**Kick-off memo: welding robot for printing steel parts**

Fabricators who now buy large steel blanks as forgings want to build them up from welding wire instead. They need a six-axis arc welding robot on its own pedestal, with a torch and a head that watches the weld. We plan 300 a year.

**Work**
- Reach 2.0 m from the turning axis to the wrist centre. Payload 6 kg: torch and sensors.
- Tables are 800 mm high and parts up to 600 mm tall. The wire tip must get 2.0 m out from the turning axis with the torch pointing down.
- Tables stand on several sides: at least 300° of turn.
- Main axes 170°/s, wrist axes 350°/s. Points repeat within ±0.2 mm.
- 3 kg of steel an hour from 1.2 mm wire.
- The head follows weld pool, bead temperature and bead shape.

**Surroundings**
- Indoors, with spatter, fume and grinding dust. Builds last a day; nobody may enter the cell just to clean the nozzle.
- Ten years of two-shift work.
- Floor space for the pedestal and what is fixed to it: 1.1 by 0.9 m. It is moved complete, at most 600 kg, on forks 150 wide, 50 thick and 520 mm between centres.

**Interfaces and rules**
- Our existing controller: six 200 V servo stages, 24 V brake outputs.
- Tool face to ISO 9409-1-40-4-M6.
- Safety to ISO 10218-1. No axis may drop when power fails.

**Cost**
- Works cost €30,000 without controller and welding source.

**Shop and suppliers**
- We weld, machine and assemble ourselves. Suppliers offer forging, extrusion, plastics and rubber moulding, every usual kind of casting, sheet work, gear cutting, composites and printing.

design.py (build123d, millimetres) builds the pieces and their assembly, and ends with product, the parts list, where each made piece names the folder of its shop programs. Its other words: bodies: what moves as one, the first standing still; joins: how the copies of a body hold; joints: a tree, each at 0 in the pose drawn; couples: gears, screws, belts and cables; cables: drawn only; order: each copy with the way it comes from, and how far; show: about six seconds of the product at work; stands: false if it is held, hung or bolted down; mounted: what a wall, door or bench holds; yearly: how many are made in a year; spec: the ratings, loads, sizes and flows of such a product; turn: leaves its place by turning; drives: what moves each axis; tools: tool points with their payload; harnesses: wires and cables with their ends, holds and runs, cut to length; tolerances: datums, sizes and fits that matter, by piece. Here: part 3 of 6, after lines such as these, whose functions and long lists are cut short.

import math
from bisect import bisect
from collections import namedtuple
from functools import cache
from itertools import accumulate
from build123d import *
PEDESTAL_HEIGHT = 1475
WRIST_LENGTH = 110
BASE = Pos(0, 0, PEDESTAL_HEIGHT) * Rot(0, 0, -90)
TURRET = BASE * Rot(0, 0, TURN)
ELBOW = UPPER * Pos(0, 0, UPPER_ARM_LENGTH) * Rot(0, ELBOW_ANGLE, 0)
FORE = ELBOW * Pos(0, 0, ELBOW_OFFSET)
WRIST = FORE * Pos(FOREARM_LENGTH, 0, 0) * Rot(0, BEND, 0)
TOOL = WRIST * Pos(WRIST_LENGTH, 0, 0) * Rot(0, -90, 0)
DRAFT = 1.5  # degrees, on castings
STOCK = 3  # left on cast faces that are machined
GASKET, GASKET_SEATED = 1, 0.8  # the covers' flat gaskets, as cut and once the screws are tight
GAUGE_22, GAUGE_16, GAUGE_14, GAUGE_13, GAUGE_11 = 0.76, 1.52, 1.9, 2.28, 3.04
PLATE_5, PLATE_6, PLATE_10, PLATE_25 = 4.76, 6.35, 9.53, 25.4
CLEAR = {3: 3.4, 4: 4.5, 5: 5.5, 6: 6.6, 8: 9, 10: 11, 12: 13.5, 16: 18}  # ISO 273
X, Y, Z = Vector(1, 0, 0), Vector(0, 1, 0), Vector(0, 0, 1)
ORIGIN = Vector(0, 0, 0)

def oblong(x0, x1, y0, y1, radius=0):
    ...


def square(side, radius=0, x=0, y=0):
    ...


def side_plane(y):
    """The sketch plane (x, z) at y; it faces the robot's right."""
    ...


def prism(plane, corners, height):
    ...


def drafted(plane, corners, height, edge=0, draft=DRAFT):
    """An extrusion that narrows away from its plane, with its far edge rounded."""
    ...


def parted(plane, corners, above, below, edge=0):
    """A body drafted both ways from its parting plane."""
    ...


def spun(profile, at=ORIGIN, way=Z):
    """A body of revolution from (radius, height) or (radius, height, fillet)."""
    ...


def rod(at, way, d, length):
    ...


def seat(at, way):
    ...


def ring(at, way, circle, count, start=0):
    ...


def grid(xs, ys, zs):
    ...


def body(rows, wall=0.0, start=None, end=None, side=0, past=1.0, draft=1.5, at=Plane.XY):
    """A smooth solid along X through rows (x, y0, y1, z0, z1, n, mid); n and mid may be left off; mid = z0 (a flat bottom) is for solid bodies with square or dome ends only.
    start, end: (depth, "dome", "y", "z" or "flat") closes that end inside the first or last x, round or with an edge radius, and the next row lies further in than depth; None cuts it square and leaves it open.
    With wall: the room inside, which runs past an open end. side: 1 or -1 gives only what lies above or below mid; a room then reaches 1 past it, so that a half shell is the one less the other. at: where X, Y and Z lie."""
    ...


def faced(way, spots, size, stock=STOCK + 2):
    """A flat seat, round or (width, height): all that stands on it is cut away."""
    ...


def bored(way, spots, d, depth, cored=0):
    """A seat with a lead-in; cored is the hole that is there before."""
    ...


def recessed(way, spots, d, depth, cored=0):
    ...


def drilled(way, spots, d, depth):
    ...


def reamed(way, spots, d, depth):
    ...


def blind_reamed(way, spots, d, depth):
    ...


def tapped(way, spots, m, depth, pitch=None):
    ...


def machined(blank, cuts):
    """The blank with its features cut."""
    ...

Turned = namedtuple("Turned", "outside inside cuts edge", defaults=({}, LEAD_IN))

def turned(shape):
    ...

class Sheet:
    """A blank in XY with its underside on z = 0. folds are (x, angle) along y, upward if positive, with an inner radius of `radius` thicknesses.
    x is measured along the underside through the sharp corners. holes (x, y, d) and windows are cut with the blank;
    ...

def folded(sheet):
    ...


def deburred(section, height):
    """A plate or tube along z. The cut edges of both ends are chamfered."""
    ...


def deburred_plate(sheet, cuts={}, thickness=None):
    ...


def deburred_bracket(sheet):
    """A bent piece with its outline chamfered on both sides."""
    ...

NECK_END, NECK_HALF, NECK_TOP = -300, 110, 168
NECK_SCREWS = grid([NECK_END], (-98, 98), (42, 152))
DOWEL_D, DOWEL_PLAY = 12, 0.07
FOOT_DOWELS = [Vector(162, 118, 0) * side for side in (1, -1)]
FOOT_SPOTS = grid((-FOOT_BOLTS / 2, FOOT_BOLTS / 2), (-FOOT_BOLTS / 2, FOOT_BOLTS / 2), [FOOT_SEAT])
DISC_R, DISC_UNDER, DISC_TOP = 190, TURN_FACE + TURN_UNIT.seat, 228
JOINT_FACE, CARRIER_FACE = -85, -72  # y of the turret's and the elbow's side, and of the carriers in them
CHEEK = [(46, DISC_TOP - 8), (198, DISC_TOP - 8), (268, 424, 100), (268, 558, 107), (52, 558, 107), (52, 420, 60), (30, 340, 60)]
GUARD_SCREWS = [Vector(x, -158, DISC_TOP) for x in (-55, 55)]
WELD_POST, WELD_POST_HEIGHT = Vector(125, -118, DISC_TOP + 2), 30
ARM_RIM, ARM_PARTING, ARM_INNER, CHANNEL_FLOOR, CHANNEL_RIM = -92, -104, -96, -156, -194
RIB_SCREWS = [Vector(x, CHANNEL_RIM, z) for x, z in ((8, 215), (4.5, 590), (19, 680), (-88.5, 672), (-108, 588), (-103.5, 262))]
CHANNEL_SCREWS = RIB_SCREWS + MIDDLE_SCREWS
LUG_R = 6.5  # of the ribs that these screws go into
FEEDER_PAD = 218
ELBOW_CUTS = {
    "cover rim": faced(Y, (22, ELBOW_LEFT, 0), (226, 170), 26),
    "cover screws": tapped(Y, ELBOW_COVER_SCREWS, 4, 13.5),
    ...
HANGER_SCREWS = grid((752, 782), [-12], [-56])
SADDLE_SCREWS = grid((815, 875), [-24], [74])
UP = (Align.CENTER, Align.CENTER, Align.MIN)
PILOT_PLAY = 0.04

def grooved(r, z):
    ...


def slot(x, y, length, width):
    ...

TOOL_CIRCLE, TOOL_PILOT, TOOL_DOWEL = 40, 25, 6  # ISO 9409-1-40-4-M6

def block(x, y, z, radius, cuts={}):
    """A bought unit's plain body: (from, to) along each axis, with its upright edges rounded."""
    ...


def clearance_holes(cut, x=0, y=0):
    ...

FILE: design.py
# ---- Pedestal: a plinth on two fork tubes, and a column bolted on it. The wall duct behind it belongs to the cell.
FOOT_BAR_THICK = 12.7
FORK_TUBE, FORK_TUBE_X = (254, 101.6, PLATE_5, 10), 258  # width, height, wall, corner
FRAME_FRONT, FRAME_BACK = -215, 535
FORK_TUBE_LENGTH = FRAME_BACK - FRAME_FRONT
PLINTH_HALF, PLINTH_FRONT = 162, -195
FLANGE_HALF_X, FLANGE_HALF_Y, PEDESTAL_JOINT = 182.5, 205, 725
COLUMN_HALF, WEB_Y = 180, 150
DECK_Z = FOOT_BAR_THICK + FORK_TUBE[1]
# Nothing is machined after welding. The two flanges stay as rolled; they are reamed as loose plates, and welded in while they are pinned and bolted to each other.
# The column's top is a loose plate, faced by itself; it is bedded on a film of epoxy chocking, which isn't drawn, and bolted to a head plate in the column
FACED_PLATE = 24
HEAD_BOLTS = grid((-110, 110), (-90, 90), [PEDESTAL_HEIGHT])  # their heads stand inside the robot's base
PLINTH_Z = (DECK_Z + PLATE_5, PEDESTAL_JOINT - PLATE_25)
COLUMN_Z = (PEDESTAL_JOINT + PLATE_25, PEDESTAL_HEIGHT - FACED_PLATE)
COLUMN_DOWELS = grid([0], (-180, 180), [PEDESTAL_JOINT])
TOP_DOWELS = [(BASE * Pos(s)).position for s in FOOT_DOWELS]
COLUMN_EARTH = Vector(COLUMN_HALF, 118, 1390)
COLUMN_BOLTS = grid((-135, 135), (-180, 180), [PEDESTAL_JOINT])
FLANGE_EDGE = oblong(-FLANGE_HALF_X, FLANGE_HALF_X, -FLANGE_HALF_Y, FLANGE_HALF_Y, 10)
GAUGE_Y, GAUGE_Z = -130, 1251
SIDE_SCREWS = [(GAUGE_Y, GAUGE_Z - 50), (GAUGE_Y, GAUGE_Z + 50), (25, 960), (25, 1280)]
PARKED_PLUG_Z, WEB_HOLE_Z, SIDE_HOLE, CABLE_HOLE = 981, 1206, (-8, 1349), 50
PLINTH_INNER, COLUMN_INNER = PLINTH_HALF - PLATE_10, COLUMN_HALF - PLATE_10

FOOT_BAR = Sheet(FOOT_BAR_THICK, oblong(-475, 475, -42, 42, 18), drills=[(x, 0, CLEAR[16]) for x in (-438, 438)])
SILL = Sheet(PLATE_6, oblong(FORK_TUBE[0] / 2 - FORK_TUBE_X, FORK_TUBE_X - FORK_TUBE[0] / 2, FOOT_BAR_THICK, DECK_Z))
DECK = Sheet(PLATE_5, oblong(-175, 175, FRAME_FRONT + 2, FRAME_BACK, 5))
PLINTH_SIDE = Sheet(PLATE_10, oblong(PLINTH_FRONT, FRAME_BACK, *PLINTH_Z))
PLINTH_END = Sheet(PLATE_6, [(-PLINTH_INNER, PLINTH_Z[0]), (-76, PLINTH_Z[0]), (-76, 255, 12), (76, 255, 12), (76, PLINTH_Z[0]), (PLINTH_INNER, PLINTH_Z[0]), (PLINTH_INNER, PLINTH_Z[1]),
                             *[corner for x in (122, 0, -122) for corner in ((x + 22, PLINTH_Z[1]), (x + 22, PLINTH_Z[1] - 22, 10), (x - 22, PLINTH_Z[1] - 22, 10), (x - 22, PLINTH_Z[1]))],
                             (-PLINTH_INNER, PLINTH_Z[1])])
ROOF_HOLES = [(x, 440, CABLE_HOLE) for x in (-35, 40)]  # for the two conduits
PLINTH_ROOF = Sheet(PLATE_5, oblong(-PLINTH_HALF, PLINTH_HALF, FLANGE_HALF_Y, FRAME_BACK), ROOF_HOLES)
PLINTH_FLANGE = Sheet(PLATE_25, FLANGE_EDGE, windows=[square(220, 30)], taps=[(s.X, s.Y, 16) for s in COLUMN_BOLTS])
COLUMN_FOOT = Sheet(PLATE_25, FLANGE_EDGE, windows=[square(220, 30)], drills=[(s.X, s.Y, CLEAR[16]) for s in COLUMN_BOLTS])
COLUMN_HEAD = Sheet(PLATE_25, oblong(-COLUMN_INNER, COLUMN_INNER, PLATE_6 - WEB_Y, WEB_Y - PLATE_6), [(0, 0, 200)], taps=[(s.X, s.Y, 16) for s in HEAD_BOLTS])
COLUMN_TOP = Sheet(PLATE_25, FLANGE_EDGE, drills=[(s.X, s.Y, CLEAR[16]) for s in HEAD_BOLTS], taps=[(s.X, s.Y, 16) for s in FOOT_SPOTS])
COLUMN_SIDE = Sheet(PLATE_10, oblong(-200, 200, *COLUMN_Z), [(*SIDE_HOLE, CABLE_HOLE), (-125, 1432, 16), (125, 1432, 16)], taps=[(y, z, 8) for y, z in (*SIDE_SCREWS, (COLUMN_EARTH.Y, COLUMN_EARTH.Z))])
COLUMN_WEB = Sheet(PLATE_6, oblong(-COLUMN_INNER, COLUMN_INNER, *COLUMN_Z), [(0, WEB_HOLE_Z, CABLE_HOLE), *[(x, z, 7) for x in (-76, 76, 117) for z in (1290, 1349)]], taps=[(x, PARKED_PLUG_Z, 5) for x in (-12, 12)])
GAUGE_PLATE = Sheet(PLATE_10, oblong(-20, 20, -64, 64, 3), drills=[(0, z, CLEAR[8]) for z in (-50, 50)])
GAUGE_ARM_BAR, GAUGE_ARM_LENGTH, GAUGE_PIN_AT, GAUGE_PIN_D = 25.4, 115, 87, 12
GAUGE_ARM_CUTS = {"pin": reamed(Y, (0, GAUGE_ARM_BAR / 2, GAUGE_PIN_AT), GAUGE_PIN_D, GAUGE_ARM_BAR)}
GAUGE_PIN = Turned([(6, -55, -45, GAUGE_PIN_D - 0.4), (GAUGE_PIN_D - 0.4, -45, -12.7), (GAUGE_PIN_D + 0.04, -12.7, 12.7), (15, 12.7, 40)], [])  # the wire tip is checked against it
GAUGE_AT = seat(Vector(-COLUMN_HALF, GAUGE_Y, GAUGE_Z), -X)


def dowel_cuts(way, dowels, level, play=0):
    return {"dowels": reamed(way, [(s.X, s.Y, level) for s in dowels], DOWEL_D + play, level or PLATE_25)}


def half_faced(side):
    return faced(Z, (0, side * (FLANGE_HALF_Y / 2 + 2), FACED_PLATE), (2 * FLANGE_HALF_X + 12, FLANGE_HALF_Y + 12), PLATE_25 - FACED_PLATE + 0.1)


PLINTH_FLANGE_CUTS, COLUMN_FOOT_CUTS = dowel_cuts(Z, COLUMN_DOWELS, PLATE_25), dowel_cuts(-Z, COLUMN_DOWELS, 0, DOWEL_PLAY)

COLUMN_TOP_CUTS = {"front half": half_faced(-1), "rear half": half_faced(1), **dowel_cuts(Z, TOP_DOWELS, FACED_PLATE)}


@cache
def make_foot_bar():
    return deburred_plate(FOOT_BAR)


def fork_tube_section():
    width, height, wall, corner = FORK_TUBE
    with BuildSketch() as section:
        RectangleRounded(width, height, corner)
        RectangleRounded(width - 2 * wall, height - 2 * wall, corner - wall, mode=Mode.SUBTRACT)
    return section.face()


@cache
def make_fork_tube():
    return deburred(fork_tube_section(), FORK_TUBE_LENGTH)


@cache
def make_sill():
    return deburred_plate(SILL)


def make_deck():
    return deburred_plate(DECK)


@cache
def make_plinth_side():
    return deburred_plate(PLINTH_SIDE)


@cache
def make_plinth_end():
    return deburred_plate(PLINTH_END)


def make_plinth_roof():
    return deburred_plate(PLINTH_ROOF)


def make_plinth_flange():
    return deburred_plate(PLINTH_FLANGE, PLINTH_FLANGE_CUTS)


def make_column_foot():
    return deburred_plate(COLUMN_FOOT, COLUMN_FOOT_CUTS)


def make_column_head():
    return folded(COLUMN_HEAD)


def make_column_top():
    return deburred_plate(COLUMN_TOP, COLUMN_TOP_CUTS, FACED_PLATE)


@cache
def make_column_side():
    return deburred_plate(COLUMN_SIDE)


@cache
def make_column_web():
    return folded(COLUMN_WEB)


@cache
def make_grommet(plate):
    r = CABLE_HOLE / 2
    with BuildPart() as grommet:
        add(spun([(r - 2, -2, 1), (r + 2, -2, 1), (r + 2, 0), (r, 0), (r, plate), (r + 2, plate), (r + 2, plate + 2, 1), (r - 2, plate + 2, 1)]))
    return grommet.part


def make_gauge_plate():
    return folded(GAUGE_PLATE)


def make_gauge_arm():
    return machined(prism(Plane.XY, square(GAUGE_ARM_BAR), GAUGE_ARM_LENGTH), GAUGE_ARM_CUTS)


def make_gauge_pin():
    return turned(GAUGE_PIN)


def make_parked_plug():
    return block((-42, 42), (-12, 12), (0, 24), 3, {"screws": drilled(Z, grid((-12, 12), [0], [24]), CLEAR[5], 24)})


# ---- Torch service units on the column's far side. Each stands on its back, at (x, z) of the pedestal.
SERVICE_Y = -20
CLEANER_AT, CUTTER_AT, VALVE_AT, BOTTLE_AT = (335, 1190), (455, 1254), (405, 1335), (378, 943)
SERVICE_THREADS = tapped(-Z, grid([0], (-12, 12), [0]), 5, 10)
SERVICE_LEG = 70
SERVICE_EDGE = [(345, 915, 6), (395, 915, 6), (395, 975, 6), (345, 985, 6), (345, 1200, 6), (475, 1200, 6), (475, 1300, 6), (425, 1300, 6), (425, 1355, 6), (385, 1355, 6), (335, 1305, 6)]
SERVICE_BRACKET = Sheet(PLATE_5, [(COLUMN_HALF - SERVICE_LEG, -915), *[(x, -z, r) for x, z, r in SERVICE_EDGE[1:]], (COLUMN_HALF - SERVICE_LEG, -1305)],
                        [*[(COLUMN_HALF + SERVICE_Y - y, -z, CLEAR[8]) for y, z in SIDE_SCREWS[2:]],
                         *[hole for x, z in (CLEANER_AT, CUTTER_AT, VALVE_AT, BOTTLE_AT) for hole in clearance_holes(SERVICE_THREADS, x, -z)]], folds=[(COLUMN_HALF, 90)])
SERVICE_BRACKET_AT = seat(Vector(400, SERVICE_Y, 0), Y) * SERVICE_BRACKET.at(400, 0).inverse()


def service(at):
    return seat(Vector(at[0], SERVICE_Y, at[1]), -Y)


def make_service_bracket():
    return deburred_bracket(SERVICE_BRACKET)


# The nozzle comes down into a guide on top of the cleaner, over a hollow reamer that clears the contact tip; the spatter falls through a chute into the cup
REAMER_TOP, REAMER_GUIDE, REAMER_LENGTH, REAMER_D, REAMER_BORE = 112, 25, 22, 16, 9


def make_torch_cleaner():
    with BuildPart() as cleaner:
        add(prism(Plane.XY, oblong(-30, 30, -25, 75, 4), 62))
        add(spun([(0, -200), (7, -200), (7, -128), (22, -122), (26, -105), (26, -52), (20, -50), (20, -36), (28, -34), (28, -26), (12, -26), (12, 82), (20, 82), (20, REAMER_TOP), (0, REAMER_TOP)], Z * 32, Y))
        add([rod(Vector(0, REAMER_TOP, 32), -Y, REAMER_GUIDE, REAMER_LENGTH), rod(Vector(0, -200, 32), Y, 11, 60)], mode=Mode.SUBTRACT)
        add(spun(oblong(REAMER_BORE / 2, REAMER_D / 2, -REAMER_LENGTH, -2), Vector(0, REAMER_TOP, 32), Y))
    return machined(cleaner.part, {"screws": SERVICE_THREADS})


def make_wire_cutter():
    with BuildPart() as cutter:
        add([prism(Plane.XY, oblong(-28, 28, -58, 58, 4), 70), spun([(0, -154), (15, -154), (15, -144), (13, -144), (13, -50), (0, -50)], Z * 40, Y)])
        add(prism(Plane.XY.offset(62), oblong(-19, 19, -46, 42, 3), 8), mode=Mode.SUBTRACT)
    return machined(cutter.part, {"screws": SERVICE_THREADS})


def make_air_valve():
    with BuildPart() as valve:
        add([prism(Plane.XY, oblong(-18, 18, -70, 24, 3), 40), rod(Vector(15, 4, 20), X, 22, 52)])
    return machined(valve.part, {"screws": SERVICE_THREADS})


def make_spatter_cup():
    with BuildPart() as cup:
        add(prism(Plane.XY, [(-56, 46), (-56, -46, 22), (22, -46, 40), (58, 22)], 56))
        add(prism(Plane.XY.offset(14), [(-54, 50), (-54, -44, 20), (21, -44, 38), (58, 26)], 40), mode=Mode.SUBTRACT)
    return machined(cup.part, {"screws": SERVICE_THREADS})


# ---- Connector box behind the base, with the encoder board and its cells
BOX_LENGTH, BOX_FLOOR, BOX_LIP = 145, 29, 20
BOX_HEIGHT = NECK_TOP - GAUGE_13 - BOX_FLOOR
BOX_BACK, BOX_FRONT = NECK_END - BOX_LENGTH, NECK_END - GASKET_SEATED - GAUGE_11
BOX_FOLDS = (-NECK_HALF - BOX_HEIGHT, -NECK_HALF, NECK_HALF, NECK_HALF + BOX_HEIGHT)
BOARD_SIZE, BOARD_THICK, BOARD_HOLES, BOARD_AT, BOARD_POST = (60, 120), 1.6, (50, 110), (-345, -25), 8
BOARD_POSTS = grid([BOARD_AT[0] + k * BOARD_HOLES[0] / 2 for k in (-1, 1)], [BOARD_AT[1] + k * BOARD_HOLES[1] / 2 for k in (-1, 1)], [BOX_FLOOR + GAUGE_13])
BATTERY_AT, EARTH_AT = Vector(-350, 68, BOX_FLOOR + GAUGE_13), Vector(-410, 70, BOX_FLOOR + GAUGE_13)
BATTERY_SCREWS = [BATTERY_AT + X * x for x in (-35, 35)]
BOX_POST = Vector(NECK_END - 10, 21, BOX_FLOOR + GAUGE_13)
FLOOR_NUTS = [*BATTERY_SCREWS, EARTH_AT, BOX_POST]
CLINCH_NUTS = {3: (4.2, 6.4, 1.5), 4: (5.4, 7.9, 2), 5: (6.4, 8.7, 2)}  # hole, body, height
BOX_SPACER = (12.7, 1.588)  # tube and wall
BOX_LID_SCREWS = grid((NECK_END - 20, BOX_BACK + 20), (-98, 98), [NECK_TOP - GAUGE_13])
# Bulkhead housings 16B and 6B, upright: y on the panel, length of the flange, between the screws, of the cut-out
SOCKETS = {"power": (44, 113, 103, 86), "signal": (-44, 80, 70, 52)}
SOCKET_WIDTH, SOCKET_GAUGE, SOCKET_CUT_OUT, SOCKET_Z = 43, 32, 35, 97.5


def socket_screws(use):
    return grid((-SOCKET_GAUGE / 2, SOCKET_GAUGE / 2), (-SOCKETS[use][2] / 2, SOCKETS[use][2] / 2), [0])


BOX_TRAY = Sheet(GAUGE_13, oblong(BOX_FOLDS[0] - BOX_LIP, BOX_FOLDS[3] + BOX_LIP, -BOX_FRONT, -BOX_BACK),
                 drills=[*[(s.Y, -s.X, CLINCH_NUTS[3][0]) for s in BOARD_POSTS], *[(s.Y, -s.X, CLINCH_NUTS[4][0]) for s in FLOOR_NUTS],
                         *[(math.copysign(BOX_FOLDS[3] + NECK_HALF - abs(s.Y), s.Y), -s.X, CLINCH_NUTS[4][0]) for s in BOX_LID_SCREWS]], folds=[(x, 90) for x in BOX_FOLDS])
BOX_PANEL = Sheet(PLATE_5, oblong(-NECK_HALF, NECK_HALF, BOX_FLOOR, NECK_TOP - GAUGE_13, 4), [(s.Y, s.Z, CLEAR[8]) for s in NECK_SCREWS],
                  [oblong(y - SOCKET_CUT_OUT / 2, y + SOCKET_CUT_OUT / 2, SOCKET_Z - long / 2, SOCKET_Z + long / 2, 2) for y, _, _, long in SOCKETS.values()],
                  taps=[(y + s.X, SOCKET_Z + s.Y, 4) for use, (y, *_) in SOCKETS.items() for s in socket_screws(use)])
# A frame closes the tray's front, and carries the gaskets against the base and under the lid
BOX_WINDOW = [(-86, 39, 12), (86, 39, 12), (86, 86, 2), (103, 86, 4), (103, 108, 4), (86, 108, 2), (86, 148, 12), (-86, 148, 12)]  # with a bay for the base's earth screw
BOX_FRAME = Sheet(GAUGE_11, BOX_PANEL.corners, BOX_PANEL.holes, [BOX_WINDOW])
BOX_GASKET = Sheet(GASKET, BOX_FRAME.corners, BOX_FRAME.holes, BOX_FRAME.windows)
BOX_LID = Sheet(GAUGE_13, oblong(BOX_BACK - PLATE_5, BOX_FRONT + GAUGE_11, -NECK_HALF, NECK_HALF, 4), [(s.X, s.Y, 5) for s in BOX_LID_SCREWS])
BOX_LID_GASKET = Sheet(GASKET, BOX_LID.corners, BOX_LID.holes, [oblong(BOX_BACK + 3, BOX_FRONT - 4, BOX_LIP - NECK_HALF, NECK_HALF - BOX_LIP, 4)])
BOX_TRAY_AT = BASE * Pos(0, 0, BOX_FLOOR) * Rot(0, 0, 90) * BOX_TRAY.at(0, 0).inverse()
BOARD_PLACE = BASE * Pos(*BOARD_AT, BOX_FLOOR + GAUGE_13 + BOARD_POST)
MOTOR_SOCKET, SIGNAL_SOCKET = [BASE * seat(Vector(BOX_BACK - PLATE_5, y, SOCKET_Z), -X) for y, *_ in SOCKETS.values()]


def make_box_tray():
    return folded(BOX_TRAY)


def make_box_panel():
    return folded(BOX_PANEL)


@cache
def make_box_spacer():
    d, wall = BOX_SPACER
    with BuildPart() as spacer:
        Cylinder(d / 2, BOX_FRONT - BOX_BACK, align=UP)
        Hole(d / 2 - wall)
    return spacer.part


def make_box_frame():
    return folded(BOX_FRAME)


def make_box_gasket():
    return folded(BOX_GASKET)


def make_box_lid_gasket():
    return folded(BOX_LID_GASKET)


def make_box_lid():
    return folded(BOX_LID)


def make_encoder_board():
    with BuildPart() as board:
        with BuildSketch():
            Rectangle(*BOARD_SIZE)
            with GridLocations(*BOARD_HOLES, 2, 2):
                Circle(1.6, mode=Mode.SUBTRACT)
        extrude(amount=BOARD_THICK)
    return board.part


def make_battery():
    with BuildPart() as battery:
        add([prism(Plane.XY, oblong(-41, 41, -17, 17, 5), 5), drafted(Plane.XY, oblong(-29, 29, -17, 17, 5), 19, 3)])
    return machined(battery.part, {"screws": drilled(Z, [s - BATTERY_AT + Z * 5 for s in BATTERY_SCREWS], CLEAR[4], 5)})


def make_panel_socket(use):
    _, flange, _, cut_out = SOCKETS[use]
    centred = lambda width, length, radius: oblong(-width / 2, width / 2, -length / 2, length / 2, radius)
    with BuildPart() as socket:
        add([prism(Plane.XY, centred(SOCKET_WIDTH, flange, 4), 5), prism(Plane.XY, centred(SOCKET_WIDTH - 1, flange - 20, 5), 28), prism(Plane.XY, centred(SOCKET_CUT_OUT - 1, cut_out - 1, 4), -8)])
        add(prism(Plane.XY.offset(14), centred(SOCKET_CUT_OUT, cut_out, 2), 14), mode=Mode.SUBTRACT)
    return machined(socket.part, {"screws": drilled(-Z, socket_screws(use), CLEAR[4], 5)})


# ---- Cable guard and junction box on the turret
GUARD_Y, GUARD_Z = 206, DISC_TOP
JUNCTION_THREADS = tapped(-Z, grid([0], (-24, -4), [0]), 5, 10)
JUNCTION_X, JUNCTION_UP = -98, 104
WELD_CABLE_D, CLIP_REACH, CLIP_BAND = 16, 18, 2.5
SHELF_POST, SHELF_POST_HEIGHT = Vector(WELD_POST.X + CLIP_REACH, -184, GUARD_Z + PLATE_5), 25  # its clip takes the pull off the weld cable's lug
RATING_AT, RATING_SIZE = Vector(46, -GUARD_Y, GUARD_Z + 33), (92, 37)
RATING_SCREWS = grid((-41, 41), (-14, 14), [0])
GUARD = Sheet(PLATE_5, [(146, -70, 4), (180, -70, 4), (190, -116, 4), (GUARD_Y + 136, -116, 4), (GUARD_Y + 136, -82, 4), (GUARD_Y + 72, -76, 8), (GUARD_Y + 72, 104, 8),
                        (194, 104, 2), (194, 156, 6), (164, 156, 6), (164, 70, 4), (146, 70, 4)],
              [*[(-s.Y, s.X, CLEAR[6]) for s in GUARD_SCREWS], *[(GUARD_Y + JUNCTION_UP + s.Y, JUNCTION_X, CLEAR[5]) for s in JUNCTION_THREADS.spots]],
              [slot(GUARD_Y + 58, x, 10, 5) for x in (-50, -20, 66, 96)],
              taps=[(-SHELF_POST.Y, SHELF_POST.X, 5), *[(GUARD_Y + RATING_AT.Z - GUARD_Z + s.Y, RATING_AT.X + s.X, 3) for s in RATING_SCREWS]], folds=[(GUARD_Y, 90)])
RATING_PLATE = Sheet(GAUGE_16, oblong(-RATING_SIZE[0] / 2, RATING_SIZE[0] / 2, -RATING_SIZE[1] / 2, RATING_SIZE[1] / 2, 3), [(s.X, s.Y, CLEAR[3]) for s in RATING_SCREWS])
RATING_PLACE = TURRET * seat(RATING_AT, -Y)
BOOT_SPOUTS = (270, 205)  # bearings of the weld cable and of the lead-in
JUNCTION_AT = TURRET * seat(Vector(JUNCTION_X, -GUARD_Y, GUARD_Z + JUNCTION_UP), -Y)


def make_cable_guard():
    return folded(GUARD)


def make_junction_box():
    with BuildPart() as box:
        add([prism(Plane.XY, oblong(-22, 22, -34, 31, 4), 36), prism(Plane.XY, oblong(-28, 24, 29, 32), 44)])
    return machined(box.part, {"screws": JUNCTION_THREADS})


def make_rating_plate():
    return folded(RATING_PLATE)


# Blank data plates, bonded to the foot of the turret's cheek and to the plinth
SERIAL_PLATE, PLINTH_PLATE = Sheet(GAUGE_22, oblong(-28, 28, -13, 13, 2)), Sheet(GAUGE_16, oblong(-71, 71, -43, 43, 3))
CHEEK_FOOT, CHEEK_SLOPE = Vector(CHEEK[1][0], JOINT_FACE - STOCK, CHEEK[1][1]), math.degrees(math.atan2(CHEEK[2][0] - CHEEK[1][0], CHEEK[2][1] - CHEEK[1][1]))
SERIAL_PLATE_AT = TURRET * Pos(CHEEK_FOOT) * Rot(0, CHEEK_SLOPE, 0) * Rot(0, 0, DRAFT) * seat(Vector(0, 33, 26), X)
PLINTH_PLATE_AT = seat(Vector(0, PLINTH_FRONT + 2, 524), -Y)


def make_serial_plate():
    return folded(SERIAL_PLATE)


def make_plinth_plate():
    return folded(PLINTH_PLATE)


def make_terminal_boot():
    """Stretched over the head of the weld terminal; a spout covers each lug"""
    spouts = lambda d, length: [rod(Z * 5, X.rotate(Axis.Z, bearing), d, length) for bearing in BOOT_SPOUTS]
    with BuildPart() as boot:
        add([spun([(0, -11), (18, -11), (18, 22, 4), (0, 22)]), *spouts(26, 44)])
        add([spun([(0, -11), (13.8, -11), (13.8, 0), (15, 0), (15, 19), (0, 19)]), *spouts(21, 44)], mode=Mode.SUBTRACT)
    return boot.part


# ---- Cover of the upper arm's channel
def lobe(screw, side):
    """The cover's corners round a screw in the front (1) or the rear (-1) wall."""
    return [(screw.X + side * dx, screw.Z + side * dz, radius) for dx, dz, radius in ((-0.5, -12, 3), (LUG_R, -6, 5), (LUG_R, 6, 5), (1, 12, 3))]


CLIP_SCREWS = [Vector(x, CHANNEL_RIM - GAUGE_11, z) for x, z in ((-67, 242), (-53, 702))]
CHANNEL_COVER = Sheet(GAUGE_11, [(-70, 228, 8), (-14, 228, 8), (0, 208, 6), (14.5, 208, 6), (14.5, 221, 5), (6, 229, 8), (-15, 440, 1000), *lobe(RIB_SCREWS[1], 1), (21, 668, 6), (25.5, 674, 6), (25.5, 686, 6),
                                 (-20, 714, 8), (-66, 714, 8), (-95.5, 679, 10), (-97, 664, 20), *lobe(RIB_SCREWS[4], -1), (-114, 370, 1500), (-109.5, 256, 8)],
                      [(s.X, s.Z, CLEAR[5]) for s in CHANNEL_SCREWS], drills=[(s.X, s.Z, CLINCH_NUTS[5][0]) for s in CLIP_SCREWS])


def make_channel_cover():
    return deburred_plate(CHANNEL_COVER)


@cache
def make_cable_clip():
    middle = Vector(-CLIP_REACH, -10, WELD_CABLE_D / 2 + CLIP_BAND)
    with BuildPart() as clip:
        add([rod(middle, Y, WELD_CABLE_D + 2 * CLIP_BAND - 0.1, 20), prism(Plane.XY, oblong(-CLIP_REACH, 8, -10, 10), CLIP_BAND)])
        add([rod(middle, Y, WELD_CABLE_D, 20), rod(ORIGIN, Z, CLEAR[5], CLIP_BAND)], mode=Mode.SUBTRACT)
    return clip.part


# ---- Wire feeder behind the elbow, on a bracket whose front end carries the gas valve and the hose ring
FEEDER_SLOPE, FEEDER_FOLDS, FEEDER_X = 35, (-116, 40, 277), -195
FEEDER_THREADS = tapped(-Z, grid((-40, 40), (-25, 25), [0]), 6, 14)
GAS_VALVE_X, RING_UP, RING_BORE, FEEDER_POST = 218, 140, 62, (135, -22)
COUPLING_D, COUPLING_HALF, COUPLING_UP, COUPLING_NUT = 28, 60, 52, (28, 34, 6)
# A stay on the bracket clips the weld cable ahead of the coupling, parallel to axis 3
STAY_Y, STAY_FOLD, STAY_LEAN, STAY_CLIP, STAY_CRANK = -22, 94, 15, 165, -40
STAY_SCREWS = [(x, STAY_Y) for x in (58, 76)]
FEEDER_BRACKET = Sheet(PLATE_10, [(-262, -40, 6), (249, -40, 4), (249, -24), (FEEDER_FOLDS[2] + 100, -24, 4), (FEEDER_FOLDS[2] + 100, 24, 4), (249, 24), (249, 40, 4), (-262, 40, 6)],
                       drills=[*clearance_holes(FEEDER_THREADS, FEEDER_X), *clearance_holes(ELBOW_CUTS["feeder screws"])],
                       taps=[(*FEEDER_POST, 5), *[(*s, 5) for s in STAY_SCREWS], *[(GAS_VALVE_X, y, 5) for y in (-28, 28)], *[(FEEDER_FOLDS[2] + RING_UP - 54, y, 5) for y in (-12, 12)]],
                       folds=list(zip(FEEDER_FOLDS, (FEEDER_SLOPE, -FEEDER_SLOPE, 90))), radius=1.75)
FEEDER_BRACKET_AT = ELBOW * Pos(100, 0, FEEDER_PAD) * FEEDER_BRACKET.at(100, 0).inverse()
FEEDER_AT = FEEDER_BRACKET_AT * FEEDER_BRACKET.at(FEEDER_X, 0, PLATE_10)
GAS_VALVE_AT = FEEDER_BRACKET_AT * FEEDER_BRACKET.at(GAS_VALVE_X, 0, PLATE_10)
HOSE_RING_AT = FEEDER_BRACKET_AT * FEEDER_BRACKET.at(FEEDER_FOLDS[2] + RING_UP, 0, PLATE_10)
HOSE_RING = Sheet(PLATE_10, [(-66, -22, 5), (-16, -40, 36), (18, -40, 36), (72, -15, 18), (72, 15, 18), (18, 40, 36), (-16, 40, 36), (-66, 22, 5)],
                  [(0, 0, RING_BORE), (COUPLING_UP, 0, COUPLING_D + 0.3)], drills=[(-54, y, CLEAR[5]) for y in (-12, 12)])
WELD_COUPLING_AT = HOSE_RING_AT * Pos(COUPLING_UP, 0, PLATE_10 / 2)
STAY_END = STAY_FOLD + STAY_CLIP - 9
STAY = Sheet(PLATE_5, [(49, -17, 4), (STAY_FOLD + 50, -17), (STAY_END - 25, STAY_CRANK - 10), (STAY_END, STAY_CRANK - 10, 4), (STAY_END, STAY_CRANK + 10, 4), (STAY_END - 20, STAY_CRANK + 10), (STAY_FOLD + 50, 17), (49, 17, 4)],
             [(x, 0, CLEAR[5]) for x, _ in STAY_SCREWS], taps=[(STAY_FOLD + STAY_CLIP - CLIP_REACH, STAY_CRANK, 5)], folds=[(STAY_FOLD, 90 - STAY_LEAN)])
STAY_AT = ELBOW * Pos(0, STAY_Y, FEEDER_PAD + PLATE_10)
WIRE_LINE = 122  # the wire's height in the feeder


def make_feeder_bracket():
    return deburred_bracket(FEEDER_BRACKET)


def make_hose_ring():
    return folded(HOSE_RING)


def make_weld_coupling():
    """An insulated bulkhead coupling: its nut draws its collar against the hose ring."""
    d, ring_face = COUPLING_D + 6, PLATE_10 / 2
    return turned(Turned([(21, -COUPLING_HALF, -30, 26), (26, -30, -14), (COUPLING_D, -14, ring_face), (d, ring_face, 30), (d, 30, COUPLING_HALF, 21)], []))


def make_cable_stay():
    return folded(STAY)


def make_wire_feeder():
    with BuildPart() as feeder:
        add(parted(side_plane(0), [(-62, 0, 6), (62, 0, 6), (62, 152, 12), (-30, 152, 12), (-62, 104, 12)], 40, 40, 4) + prism(Plane.XY, oblong(-56, 56, -36, 36, 5), 8))
        add([spun([(0, 30), (38, 30), (38, 130, 8), (0, 130)], Z * 62, Y), rod(Vector(-120, 0, WIRE_LINE), X, 18, 100), rod(Vector(60, 0, WIRE_LINE), X, 44, 36)])
        add([rod(s, -Y, 30, 16) for s in grid((-6, 34), [-32], (WIRE_LINE - 46, WIRE_LINE - 12))])  # the four feed rolls
    return machined(feeder.part, {"screws": FEEDER_THREADS})


def make_gas_valve():
    with BuildPart() as valve:
        add([prism(Plane.XY, oblong(-30, 30, -36, 36, 5), 5), prism(Plane.XY, oblong(-28, 28, -18, 18, 3), 34), rod(Z * 34, Z, 30, 30)])
    return machined(valve.part, {"screws": drilled(-Z, grid([0], (-28, 28), [0]), CLEAR[5], 5)})


# ---- Hose saddle on the forearm, and the cable box that hangs under it
SADDLE_Y, HANGER_Y, CABLE_BOX, CABLE_BOX_TILT = 117, 66, (72, 52, 140), 12
# The torch's hose pack slides through a saddle clamp on the saddle's leg, with 2 of play all round; a twin clamp grips the sensor hoses in the cable box
PACK_X, PACK_HALF, PACK_CROWN, PACK_EARS, PACK_BAND, PACK_WIDTH, PACK_MOUTH = 845, 21.5, 14, 30, 3, 24, 2
PACK_DOWN = SADDLE_Y + SADDLE_SCREWS[0].Z  # along the blank
SADDLE = Sheet(PLATE_6, [(12, 805, 5), (36, 805, 5), (70, 833, 5), (PACK_DOWN + PACK_EARS + 9, 833, 5), (PACK_DOWN + PACK_EARS + 9, 857, 5), (70, 857, 5), (36, 885, 5), (12, 885, 5)],
               drills=[(-s.Y, s.X, CLEAR[5]) for s in SADDLE_SCREWS], taps=[(PACK_DOWN + side * PACK_EARS, PACK_X, 5) for side in (-1, 1)], folds=[(SADDLE_Y, -90)], radius=1.5)
SADDLE_AT = FORE * Pos(0, 0, SADDLE_SCREWS[0].Z) * Rot(0, 0, -90)
PACK_CLAMP_AT = SADDLE_AT * SADDLE.at(PACK_DOWN, PACK_X, PLATE_6)
# The pack's lines as the clamp gathers them: diameter, and place across the leg and off it
PACK = {"conduit": (18, -10.3, 9), "weld": (20, 9.3, 10), "gas": (14, 4, 26.2), "control": (8, -8.5, 22.2)}
PACK_MIDDLE, PACK_R, STRAP_THICK = 14.3, 20.6, 1.5
# The pack's way from the hose ring to the torch, about the forearm: link, place, how far it is rolled there, and the width of the strap round it.
# Its slack hangs in a bow to the right of the wrist, from which the roll axis draws up to 165 back through the clamp
PACK_WAY = [("elbow", (455, -20, 178), 110, 8), ("elbow", (565, -48, 128), 80, 8), ("forearm", (655, -84, 66), 45, 0), ("forearm", (750, -126, 14), 10, 8),
            *[("forearm", (PACK_X + x, -SADDLE_Y - PLATE_6 - PACK_MIDDLE, 0), 0, 0) for x in (-30, 0, 30)],
            ("forearm", (950, -146, -3), 20, 0), ("forearm", (1028, -190, -12), 40, 25), ("forearm", (1155, -290, -30), 75, 0), ("wrist", (1287, -257, 10), 100, 0), ("hand", (1315, -108, 25), 133, 25)]
PACK_ENDS = ((345, 0, 240), (1240, 22, 0))


def pack_station(k):
    """Lies on the pack as the clamp does: y along it, z through its lines."""
    back, at, on = [Vector(p) for p in (PACK_ENDS[0], *(station[1] for station in PACK_WAY), PACK_ENDS[1])[k:k + 3]]
    along = (on - back).normalized()
    outward = along.cross(Z).normalized()
    return FORE * Plane(at, x_dir=along.cross(outward), z_dir=outward).location * Rot(0, PACK_WAY[k][2], 0) * Pos(0, 0, -PACK_MIDDLE)


def strapped(width):
    return [pack_station(k) for k, station in enumerate(PACK_WAY) if station[3] == width]


TWIN_CLAMP, TWIN_APART, TWIN_BORE, TWIN_PLATE = (67, 30, 37), 36, 26, 5  # DIN 3015-3, size 3, with its threaded plate
TWIN_THREAD = tapped(Z, Z * (TWIN_CLAMP[2] + TWIN_PLATE), 8, TWIN_PLATE)
CABLE_BOX_MIDDLE = Vector(756.5, -HANGER_Y, -202)
TWIN_CLAMP_AT = FORE * Pos(CABLE_BOX_MIDDLE) * Rot(0, CABLE_BOX_TILT, 0) * seat(ORIGIN, -Y)
HANGER = Sheet(PLATE_10, [(0, -792, 4), (24, -792, 4), (34, -783, 4), (HANGER_Y + 66, -783, 4), (HANGER_Y + 82, -811, 4), (HANGER_Y + 227, -780, 4), (HANGER_Y + 210, -702, 4),
                          (HANGER_Y + 65, -733, 4), (HANGER_Y + 60, -752, 4), (34, -752, 4), (24, -742, 4), (0, -742, 4)],
               drills=[*[(-s.Y, -s.X, CLEAR[5]) for s in HANGER_SCREWS], (HANGER_Y + HANGER_SCREWS[0].Z - CABLE_BOX_MIDDLE.Z, -CABLE_BOX_MIDDLE.X, CLEAR[8])], folds=[(HANGER_Y, 90)], radius=1.75)
HANGER_AT = FORE * Pos(0, 0, HANGER_SCREWS[0].Z) * Rot(0, 0, -90) * Rot(180, 0, 0)
CABLE_BOX_SHELL = Sheet(GAUGE_14, oblong(-CABLE_BOX[0] / 2 - CABLE_BOX[1], CABLE_BOX[0] / 2 + CABLE_BOX[1], -CABLE_BOX[2] / 2, CABLE_BOX[2] / 2), folds=[(-CABLE_BOX[0] / 2, 90), (CABLE_BOX[0] / 2, 90)])
CABLE_BOX_AT = FORE * Pos(CABLE_BOX_MIDDLE - Y * CABLE_BOX[1]) * Rot(0, CABLE_BOX_TILT, 0) * seat(ORIGIN, Y) * CABLE_BOX_SHELL.at(0, 0).inverse()


def make_hose_saddle():
    return folded(SADDLE)


def make_pack_clamp():
    arch = lambda grown: oblong(-PACK_HALF - grown, PACK_HALF + grown, -40, PACK_CROWN + PACK_HALF + grown, PACK_HALF + grown)
    with BuildPart() as clamp:
        add(prism(side_plane(PACK_WIDTH / 2), arch(PACK_BAND), PACK_WIDTH))
        split(bisect_by=Plane.XY)
        add(prism(Plane.XY, oblong(-PACK_EARS - 8, PACK_EARS + 8, -PACK_WIDTH / 2, PACK_WIDTH / 2, 4), PACK_BAND))
        add([prism(side_plane(PACK_WIDTH / 2), arch(0), PACK_WIDTH), *(rod(X * side * PACK_EARS, Z, CLEAR[5], PACK_BAND) for side in (-1, 1))], mode=Mode.SUBTRACT)
        lining = clamp.faces().filter_by(GeomType.CYLINDER).filter_by(lambda face: abs(face.radius - PACK_HALF) < 0.01)
        fillet([edge for face in lining for edge in face.edges().filter_by(GeomType.CIRCLE)], PACK_MOUTH)
    return clamp.part


@cache
def make_pack_strap(width):
    with BuildPart() as strap:
        add(spun(oblong(PACK_R, PACK_R + STRAP_THICK, -width / 2, width / 2), Z * PACK_MIDDLE, Y))
        add(prism(Plane.XY.offset(PACK_MIDDLE + PACK_R + 0.5), oblong(-5, 5, -width / 2, width / 2), 4))  # buckle
    return strap.part


def make_twin_clamp():
    length, width, height = TWIN_CLAMP
    return block((-length / 2, length / 2), (-width / 2, width / 2), (0, height + TWIN_PLATE), 2,
                 {"hoses": drilled(Y, grid((-TWIN_APART / 2, TWIN_APART / 2), [width / 2], [height / 2]), TWIN_BORE, width), "screw": drilled(-Z, ORIGIN, CLEAR[8], height), "thread": drilled(Z, TWIN_THREAD.spots, 8, TWIN_PLATE)})


def make_cable_hanger():
    return folded(HANGER)


def make_cable_box():
    return folded(CABLE_BOX_SHELL)


# ---- Torch mount. Insulator and collision mount are drawn along z from the tool flange.
ON_FLANGE = WRIST * seat(X * WRIST_LENGTH, X)
MOUNT_D, INSULATOR_THICK, MOUNT_END, MOUNT_CIRCLE = 76, 18, 105, 62
MOUNT_SPIGOT, MOUNT_NOSE, PILOT_DEPTH, PIN_D, PIN_PLAY = 20, 50, 3, 4, 0.02  # a pilot and a pin locate each part of the mount on the one before
MOUNT_PIN = Vector(0, -22, INSULATOR_THICK)
INSULATOR = Turned([(TOOL_PILOT - 0.06, -5, 0), (MOUNT_D, 0, INSULATOR_THICK)], [],
                   {"flange screws": drilled(Z, ring(Z * INSULATOR_THICK, Z, TOOL_CIRCLE, 4, 45), CLEAR[6], INSULATOR_THICK),
                    "screw heads": recessed(Z, ring(Z * INSULATOR_THICK, Z, TOOL_CIRCLE, 4, 45), 13, 10),
                    "mount screws": tapped(Z, ring(Z * INSULATOR_THICK, Z, MOUNT_CIRCLE, 4), 5, 12),
                    "dowel": reamed(Z, (0, TOOL_CIRCLE / 2, INSULATOR_THICK), TOOL_DOWEL + PIN_PLAY, INSULATOR_THICK),
                    "mount seat": recessed(Z, Z * INSULATOR_THICK, MOUNT_SPIGOT, PILOT_DEPTH + 0.5),
                    "mount pin": blind_reamed(Z, MOUNT_PIN, PIN_D, 9)})
MOUNT_THREADS = tapped(Z, ring(Z * MOUNT_END, Z, 34, 4, 45), 5, 14)
CLAMP_BORE, CLAMP_DEPTH, CLAMP_HALF, CLAMP_HEIGHT, CLAMP_GAP, CLAMP_SCREW_Y = 32, 22, 29, 25.4, 1, 23
CLAMP_UP, TORCH_TILT = 63, 20  # above the start of the neck, and from axis 6
CLAMP_CUTS = {"screws": drilled(X, grid([CLAMP_DEPTH], (-CLAMP_SCREW_Y, CLAMP_SCREW_Y), [0]), CLEAR[5], CLAMP_DEPTH), "pin": reamed(X, X * CLAMP_DEPTH, PIN_D + PIN_PLAY, 7)}
# The bracket is a cast beam on edge, from a flange under the collision mount to a grooved pad behind the clamp. The sensor box hides it
TORCH_BRACKET_AT = TOOL * Pos(0, 0, -MOUNT_END)
ON_PAD = Pos(162, 0, -134) * Rot(0, TORCH_TILT, 0)
CLAMP_AT = TORCH_BRACKET_AT * ON_PAD
TORCH = CLAMP_AT * Pos(0, 0, -CLAMP_UP)
BRACKET_THICK, BRACKET_HALF, BRACKET_WEB = 12, 39, 22
BRACKET_BEAM = [(25, 1), (50, 1, 40), (143, -110), (130, -135), (124, -134), (110, -106, 30), (25, -13)]
BRACKET_PINS, ARM_SCREWS = [Vector(-18, 0, 0), Vector(14, 0, 0)], grid([0], (-17, 17), [-BRACKET_THICK])
PAD_WAY = X.rotate(Axis.Y, TORCH_TILT)
PAD_PIN_IN = 7


def on_pad(y, proud=0):
    return (ON_PAD * Pos(proud - CLAMP_DEPTH, y, 0)).position

BRACKET_CUTS = {
    "rim": faced(Z, Z * PILOT_DEPTH, (84, 84)),
    "pilot": bored(Z, Z * PILOT_DEPTH, MOUNT_NOSE, PILOT_DEPTH),
    "screws": drilled(Z, [s - Z * MOUNT_END for s in MOUNT_THREADS.spots], CLEAR[5], BRACKET_THICK),
    "pins": reamed(Z, BRACKET_PINS, PIN_D, BRACKET_THICK),
    "underside": faced(-Z, (-9, 0, -BRACKET_THICK), (66, 84)),
    "beside the beam": faced(-Z, grid([26], (-30, 30), [-BRACKET_THICK]), (44, 36)),
    "sensor arm screws": tapped(-Z, ARM_SCREWS, 5, BRACKET_THICK + 2),
    "clamp groove": faced(PAD_WAY, on_pad(0), (CLAMP_HEIGHT + 0.05, 84), 6),
    "clamp screws": tapped(PAD_WAY, [on_pad(y) for y in (-CLAMP_SCREW_Y, CLAMP_SCREW_Y)], 5, 17),
    "clamp pin": blind_reamed(PAD_WAY, on_pad(0), PIN_D, PAD_PIN_IN + 0.5),
}


def make_insulator():
    return turned(INSULATOR)


def make_collision_mount():
    r, nose, spigot, screws = MOUNT_D / 2, (MOUNT_NOSE - PILOT_PLAY) / 2, (MOUNT_SPIGOT - PILOT_PLAY) / 2, INSULATOR.cuts["mount screws"].spots
    case = spun([(0, INSULATOR_THICK - PILOT_DEPTH), (spigot, INSULATOR_THICK - PILOT_DEPTH), (spigot, INSULATOR_THICK), (r, INSULATOR_THICK), *grooved(r, 34), *grooved(r, 56),
                 (r, 78), (r - 2, 80), (r - 2, 94, 5), (nose, 96), (nose, MOUNT_END), (0, MOUNT_END)])
    return machined(case, {"screws": drilled(-Z, screws, CLEAR[5], 6), "heads": recessed(-Z, [s + Z * 6 for s in screws], 9.5, 80), "bracket screws": MOUNT_THREADS,
                           "insulator pin": reamed(-Z, MOUNT_PIN, PIN_D + PIN_PLAY, 9), "bracket pin": reamed(Z, (0, BRACKET_PINS[0].X, MOUNT_END), PIN_D + PIN_PLAY, 9)})


@cache
def torch_bracket_skin():
    parting = side_plane(0)
    with BuildPart() as skin:
        add(parted(parting, oblong(-31, 33, -BRACKET_THICK - STOCK, PILOT_DEPTH + STOCK, 3), 31, 31, 2))
        add(parted(parting, BRACKET_BEAM, BRACKET_WEB / 2, BRACKET_WEB / 2))
        add(ON_PAD * parted(parting, oblong(-CLAMP_DEPTH - 15, 3 - CLAMP_DEPTH, -19, 16.5, 3), CLAMP_HALF + 1, CLAMP_HALF + 1, 2))
    return skin.part


def make_torch_bracket():
    return machined(torch_bracket_skin(), BRACKET_CUTS)


@cache
def make_torch_clamp():
    with BuildPart() as half:
        add(prism(Plane.XY.offset(-CLAMP_HEIGHT / 2), oblong(CLAMP_GAP / 2, CLAMP_DEPTH, -CLAMP_HALF, CLAMP_HALF), CLAMP_HEIGHT))
        Cylinder(CLAMP_BORE / 2, CLAMP_HEIGHT, mode=Mode.SUBTRACT)
    return machined(half.part, CLAMP_CUTS)


# ---- Torch: z runs up its body from the start of the neck
DRIVE_ROWS = [(96, -27, 27, -21, 35, 3.5), (140, -31, 31, -29, 35, 3.5), (215, -35, 35, -48, 30, 4), (272, -35, 35, -60, 24, 4)]
DRIVE_TOP = 294
NECK_D, NECK_STRAIGHT, NECK_RADIUS, NECK_BEND, NECK_OUT = 15.875, 74, 100, 22, 62
# The neck is a dead steel tube round a glass sleeving round the copper conductor. Each ends so far up in the drive; a flat on the conductor clocks the neck
NECK_WALL, CONDUCTOR_D, CONDUCTOR_BORE, SLEEVING_D = 0.9, 12.7, 6.7, 14
NECK_IN, SLEEVING_IN, CONDUCTOR_IN, CONDUCTOR_FLAT, NECK_SHORT = 40, 50, 66, 5.35, 5
CONDUCTOR_CUTS = {"flat": faced(Y, (0, CONDUCTOR_FLAT, CONDUCTOR_IN - 1), (30, 30), 2)}
BUSH, COLLET = (24, 47, 78), (18, SLEEVING_IN, 74)  # diameter, from, to: the drive's live collet lies in an insulating bush
NECK_END_AT = Pos(-NECK_RADIUS, 0, -NECK_STRAIGHT) * Rot(0, NECK_BEND, 0) * Pos(NECK_RADIUS, 0, -NECK_OUT) * Rot(180, 0, 0)
HOLDER_END, TIP_END = 32, 56
NOZZLE_THREAD, NOZZLE_PITCH, NOZZLE_SEAT = 20, 1, -14
LINER_D, LINER_BORE, LINER_IN = 3.2, 1.6, 6
NOZZLE_SLEEVE = Turned([(23, -22, NOZZLE_SEAT), (NOZZLE_THREAD, NOZZLE_SEAT, -NECK_SHORT)], [(NECK_D + 0.05, -22, -NECK_SHORT)], edge=0.3)
HOLDER_COLLAR = 15
# A ceramic ring keeps spatter from bridging the live tip holder to the nozzle; the holder's collar shuts it in.
# It has 2 of end play to the neck, so that the collar always seats on the conductor alone
RING_LIP = 3
SPATTER_RING = Turned([(18.6, -RING_LIP, 3)], [(CONDUCTOR_D + 0.2, -RING_LIP, 0), (HOLDER_COLLAR + 0.3, 0, 3)], edge=0.2)
# The nozzle is crimped on a bush of laminate, which carries its thread: it touches no other metal
NOZZLE_BUSH_D, NOZZLE_BACK, NOZZLE_BUSH_END = 23.5, NOZZLE_SEAT + 2, 6
NOZZLE_BUSH = Turned([(25.4, NOZZLE_SEAT, NOZZLE_BACK), (NOZZLE_BUSH_D, NOZZLE_BACK, NOZZLE_BUSH_END - 0.3)],
                     [(NOZZLE_THREAD, NOZZLE_SEAT, -RING_LIP), (NOZZLE_THREAD - NOZZLE_PITCH, -RING_LIP, NOZZLE_BUSH_END - 0.3)], edge=0.3)
NOZZLE = Turned([(25.4, NOZZLE_BACK, 10), (24, 10, 40), (24, 40, 58, 20)], [(NOZZLE_BUSH_D, NOZZLE_BACK, NOZZLE_BUSH_END), (17, NOZZLE_BUSH_END, 58)], edge=0.3)
TIP_HOLDER = Turned([(8, -11, 0), (HOLDER_COLLAR, 0, 2), (12, 2, HOLDER_END)], [(4.5, -11, HOLDER_END - 14), (5, HOLDER_END - 14, HOLDER_END - 10), (6, HOLDER_END - 10, HOLDER_END)],
                    {"gas holes": drilled(X, (6, 0, 8), 2.5, 12)}, 0.2)
CONTACT_TIP = Turned([(6, HOLDER_END - 8, HOLDER_END), (8, HOLDER_END, TIP_END - 6), (8, TIP_END - 6, TIP_END, 5)],
                     [(2.8, HOLDER_END - 8, TIP_END - 10), (1.4, TIP_END - 10, TIP_END)], edge=0.3)  # for wire of 1.2
RELIEFS = {20: (18.4, 2), 8: (6.2, 2.5), 6: (4.6, 2)}  # DIN 76: diameter, width
ALONG_TORCH = Plane(ORIGIN, x_dir=Z, z_dir=X)


def make_pull_drive():
    with BuildPart() as drive:
        add([body(DRIVE_ROWS, draft=0, at=ALONG_TORCH), rod(Vector(20, 12, 205), X, 20, 20), rod(Vector(20, 0, 182), X, 14, 14)])
        for side in (1, -1):  # the seam of the two shells
            add(prism(Plane.YZ.offset(-6), [(side * 50, 90), (side * 50, 280), *[(side * (r[2] - 2), r[0]) for r in DRIVE_ROWS[::-1]], (side * 25, 90)], 1.5), mode=Mode.SUBTRACT)
    return drive.part


def make_pull_drive_head():
    with BuildPart() as head:
        add(drafted(Plane.XY.offset(DRIVE_ROWS[-1][0]), oblong(-63, 25, -36, 36, 14), DRIVE_TOP - DRIVE_ROWS[-1][0], 2, 0))
        add(rod(Vector(26, -20, DRIVE_TOP - 11), -X, 9, 10), mode=Mode.SUBTRACT)
    return head.part


def make_pull_drive_nose():
    top = DRIVE_ROWS[0][0]
    with BuildPart() as nose:
        add(turned(Turned([(22, 0, 44), (CLAMP_BORE, 44, 80), (38, 80, top)], [])))
        add([rod(ORIGIN, Z, NECK_D, NECK_IN), rod(ORIGIN, Z, SLEEVING_D + 0.2, BUSH[1]), rod(Z * BUSH[1], Z, BUSH[0], BUSH[2] - BUSH[1])], mode=Mode.SUBTRACT)
        add(rod(Vector(-CLAMP_BORE / 2, 0, CLAMP_UP), X, PIN_D + PIN_PLAY, 3.3), mode=Mode.SUBTRACT)
    return nose.part


def make_pull_drive_bush():
    with BuildPart() as bush:
        add(rod(Z * BUSH[1], Z, BUSH[0], BUSH[2] - BUSH[1]))
        add([rod(ORIGIN, Z, SLEEVING_D + 0.2, COLLET[1]), rod(Z * COLLET[1], Z, COLLET[0], COLLET[2] - COLLET[1])], mode=Mode.SUBTRACT)
    return bush.part


def make_pull_drive_collet():
    with BuildPart() as collet:
        add(rod(Z * COLLET[1], Z, COLLET[0], COLLET[2] - COLLET[1]))
        add(machined(rod(ORIGIN, Z, CONDUCTOR_D, CONDUCTOR_IN), CONDUCTOR_CUTS), mode=Mode.SUBTRACT)
        Cylinder(LINER_D / 2 + 0.05, CONDUCTOR_IN + LINER_IN, align=UP, mode=Mode.SUBTRACT)
    return collet.part


NECK_THREAD = 14


def unbent(out):
    """Where a layer of the neck ends while it is still straight."""
    return -NECK_STRAIGHT - NECK_RADIUS * math.radians(NECK_BEND) - out


def along_neck(d, bore, start, out):
    with BuildPart() as tube:
        with BuildLine(Plane.XZ) as path:
            down = Line((0, start), (0, -NECK_STRAIGHT))
            bend = JernArc(down @ 1, down % 1, NECK_RADIUS, -NECK_BEND)
            Line(bend @ 1, bend @ 1 + (bend % 1) * out)
        with BuildSketch(Plane.XY.offset(start)):
            Circle(d / 2)
            Circle(bore / 2, mode=Mode.SUBTRACT)
        sweep(path=path.wire())
    return tube.part


def make_neck_liner():
    """Guides the wire from the pull drive to the back of the contact tip; the gas flows round it."""
    return along_neck(LINER_D, LINER_BORE, CONDUCTOR_IN + LINER_IN, NECK_OUT + CONTACT_TIP.outside[0][1])


def make_neck_conductor():
    with BuildPart() as conductor:
        add(along_neck(CONDUCTOR_D, CONDUCTOR_BORE, CONDUCTOR_IN, NECK_OUT))
        add(NECK_END_AT * rod(Z, -Z, 8, NECK_THREAD + 1), mode=Mode.SUBTRACT)
    return machined(conductor.part, CONDUCTOR_CUTS)


def make_neck_sleeving():
    return along_neck(SLEEVING_D, CONDUCTOR_D, SLEEVING_IN, NECK_OUT - NECK_SHORT)


def make_torch_neck():
    return along_neck(NECK_D, NECK_D - 2 * NECK_WALL, NECK_IN, NECK_OUT - NECK_SHORT)


def make_spatter_ring():
    return turned(SPATTER_RING)


def make_nozzle_sleeve():
    relief, width = RELIEFS[NOZZLE_THREAD]
    with BuildPart() as sleeve:
        add(turned(NOZZLE_SLEEVE))
        add(spun(oblong(relief / 2, NOZZLE_THREAD, NOZZLE_SEAT, NOZZLE_SEAT + width)), mode=Mode.SUBTRACT)
    return sleeve.part


def make_nozzle_insulator():
    return turned(NOZZLE_BUSH)


def make_gas_nozzle():
    return turned(NOZZLE)


def drilled_through(shape):
    """A drilled piece that starts with a threaded stub."""
    m, _, shoulder_at = shape.outside[0]
    relief, width = RELIEFS[m]
    with BuildPart() as piece:
        add(turned(shape._replace(inside=[])))
        add(spun(oblong(relief / 2, m, shoulder_at - width, shoulder_at)), mode=Mode.SUBTRACT)
        add([rod(Z * z0, Z, d, z1 - z0) for d, z0, z1 in shape.inside], mode=Mode.SUBTRACT)
    return piece.part


def make_tip_holder():
    return drilled_through(TIP_HOLDER)


def make_contact_tip():
    return drilled_through(CONTACT_TIP)


# ---- Sensor box beside the torch: its back lies on z = 0, and it looks along -y at the arc and the bead behind it
SENSOR_BOX, SENSOR_TILT, SENSOR_MIDDLE = (218, 180, 65), 32, (49, -230)
HALF_LONG, HALF_HIGH = SENSOR_BOX[0] / 2, SENSOR_BOX[1] / 2
SENSOR_LOCAL = Pos(SENSOR_MIDDLE[0], -BRACKET_HALF, SENSOR_MIDDLE[1]) * Rot(0, SENSOR_TILT, 0) * seat(ORIGIN, -Y)
SENSOR = TOOL * SENSOR_LOCAL
SENSOR_POSTS = [Vector(x, y, PLATE_5) for x, y in ((-84, 72), (-28, 72), (28, 72), (90, 72), (-97, -14), (97, 8), (-97, -44), (-97, -70), (-38, -62), (14, -62), (97, -70))]
# Each sensor stands on a bracket that pans on the back, and tilts on that bracket; slots give 4 degrees each way
ARC = Vector(6, 0, -499)  # from the tool flange, with 15 of wire out
# The camera stands furthest from the torch, and looks under the nozzle's mouth at 45 degrees to its axis
SENSORS = {"camera": (-36, -24, 32, 56, 0), "thermometer": (16, -16, 26, 56, 15), "scanner": (66, -20, 40, 62, 80)}  # x, y, width, length, and how far behind the arc it aims
SENSOR_HEIGHT, SENSOR_UP, SWIVEL_SCREWS, SWIVEL_TILT, SWIVEL_FOOT, SWIVEL_SLOT = 32, 35, 18, 17.5, 17, (7.6, 4.8)


def sensor_aim(name):
    """Pan and tilt, in degrees."""
    x, y, _, _, behind = SENSORS[name]
    to = (SENSOR_LOCAL.inverse() * Pos(ARC - X * behind)).position - Vector(x, y, PLATE_5 + SENSOR_UP)
    return math.degrees(math.atan2(to.X, -to.Y)), math.degrees(math.atan2(-to.Z, math.hypot(to.X, to.Y)))


def swivel_foot(name):
    """On the back, under the bracket's pan screw."""
    x, y, width, _, _ = SENSORS[name]
    return Pos(x, y, PLATE_5) * Rot(0, 0, sensor_aim(name)[0]) * Pos(SWIVEL_FOOT - GAUGE_11 - width / 2, 0, 0)


def sensor_threads(name):
    return tapped(-X, grid([-SENSORS[name][2] / 2], (0, SWIVEL_SCREWS), [0]), 4, 7)


TILT_SCREW = (Y * SWIVEL_SCREWS).rotate(Axis.X, SWIVEL_TILT)
SWIVEL = Sheet(GAUGE_11, oblong(-7, SWIVEL_FOOT + SENSOR_UP + 14, -SWIVEL_SCREWS - 7, 8, 3), [(SWIVEL_FOOT + SENSOR_UP, 0, CLEAR[4])], [slot(SWIVEL_FOOT + SENSOR_UP + TILT_SCREW.Z, -TILT_SCREW.Y, *SWIVEL_SLOT)],
               taps=[(0, y, 4) for y in (0, -SWIVEL_SCREWS)], folds=[(SWIVEL_FOOT, 90)])
SENSOR_FIXING = [Vector(-80, 32), Vector(-48, 52), Vector(-52, 14)]
SENSOR_EDGE = oblong(-HALF_LONG, HALF_LONG, -HALF_HIGH, HALF_HIGH, 4)
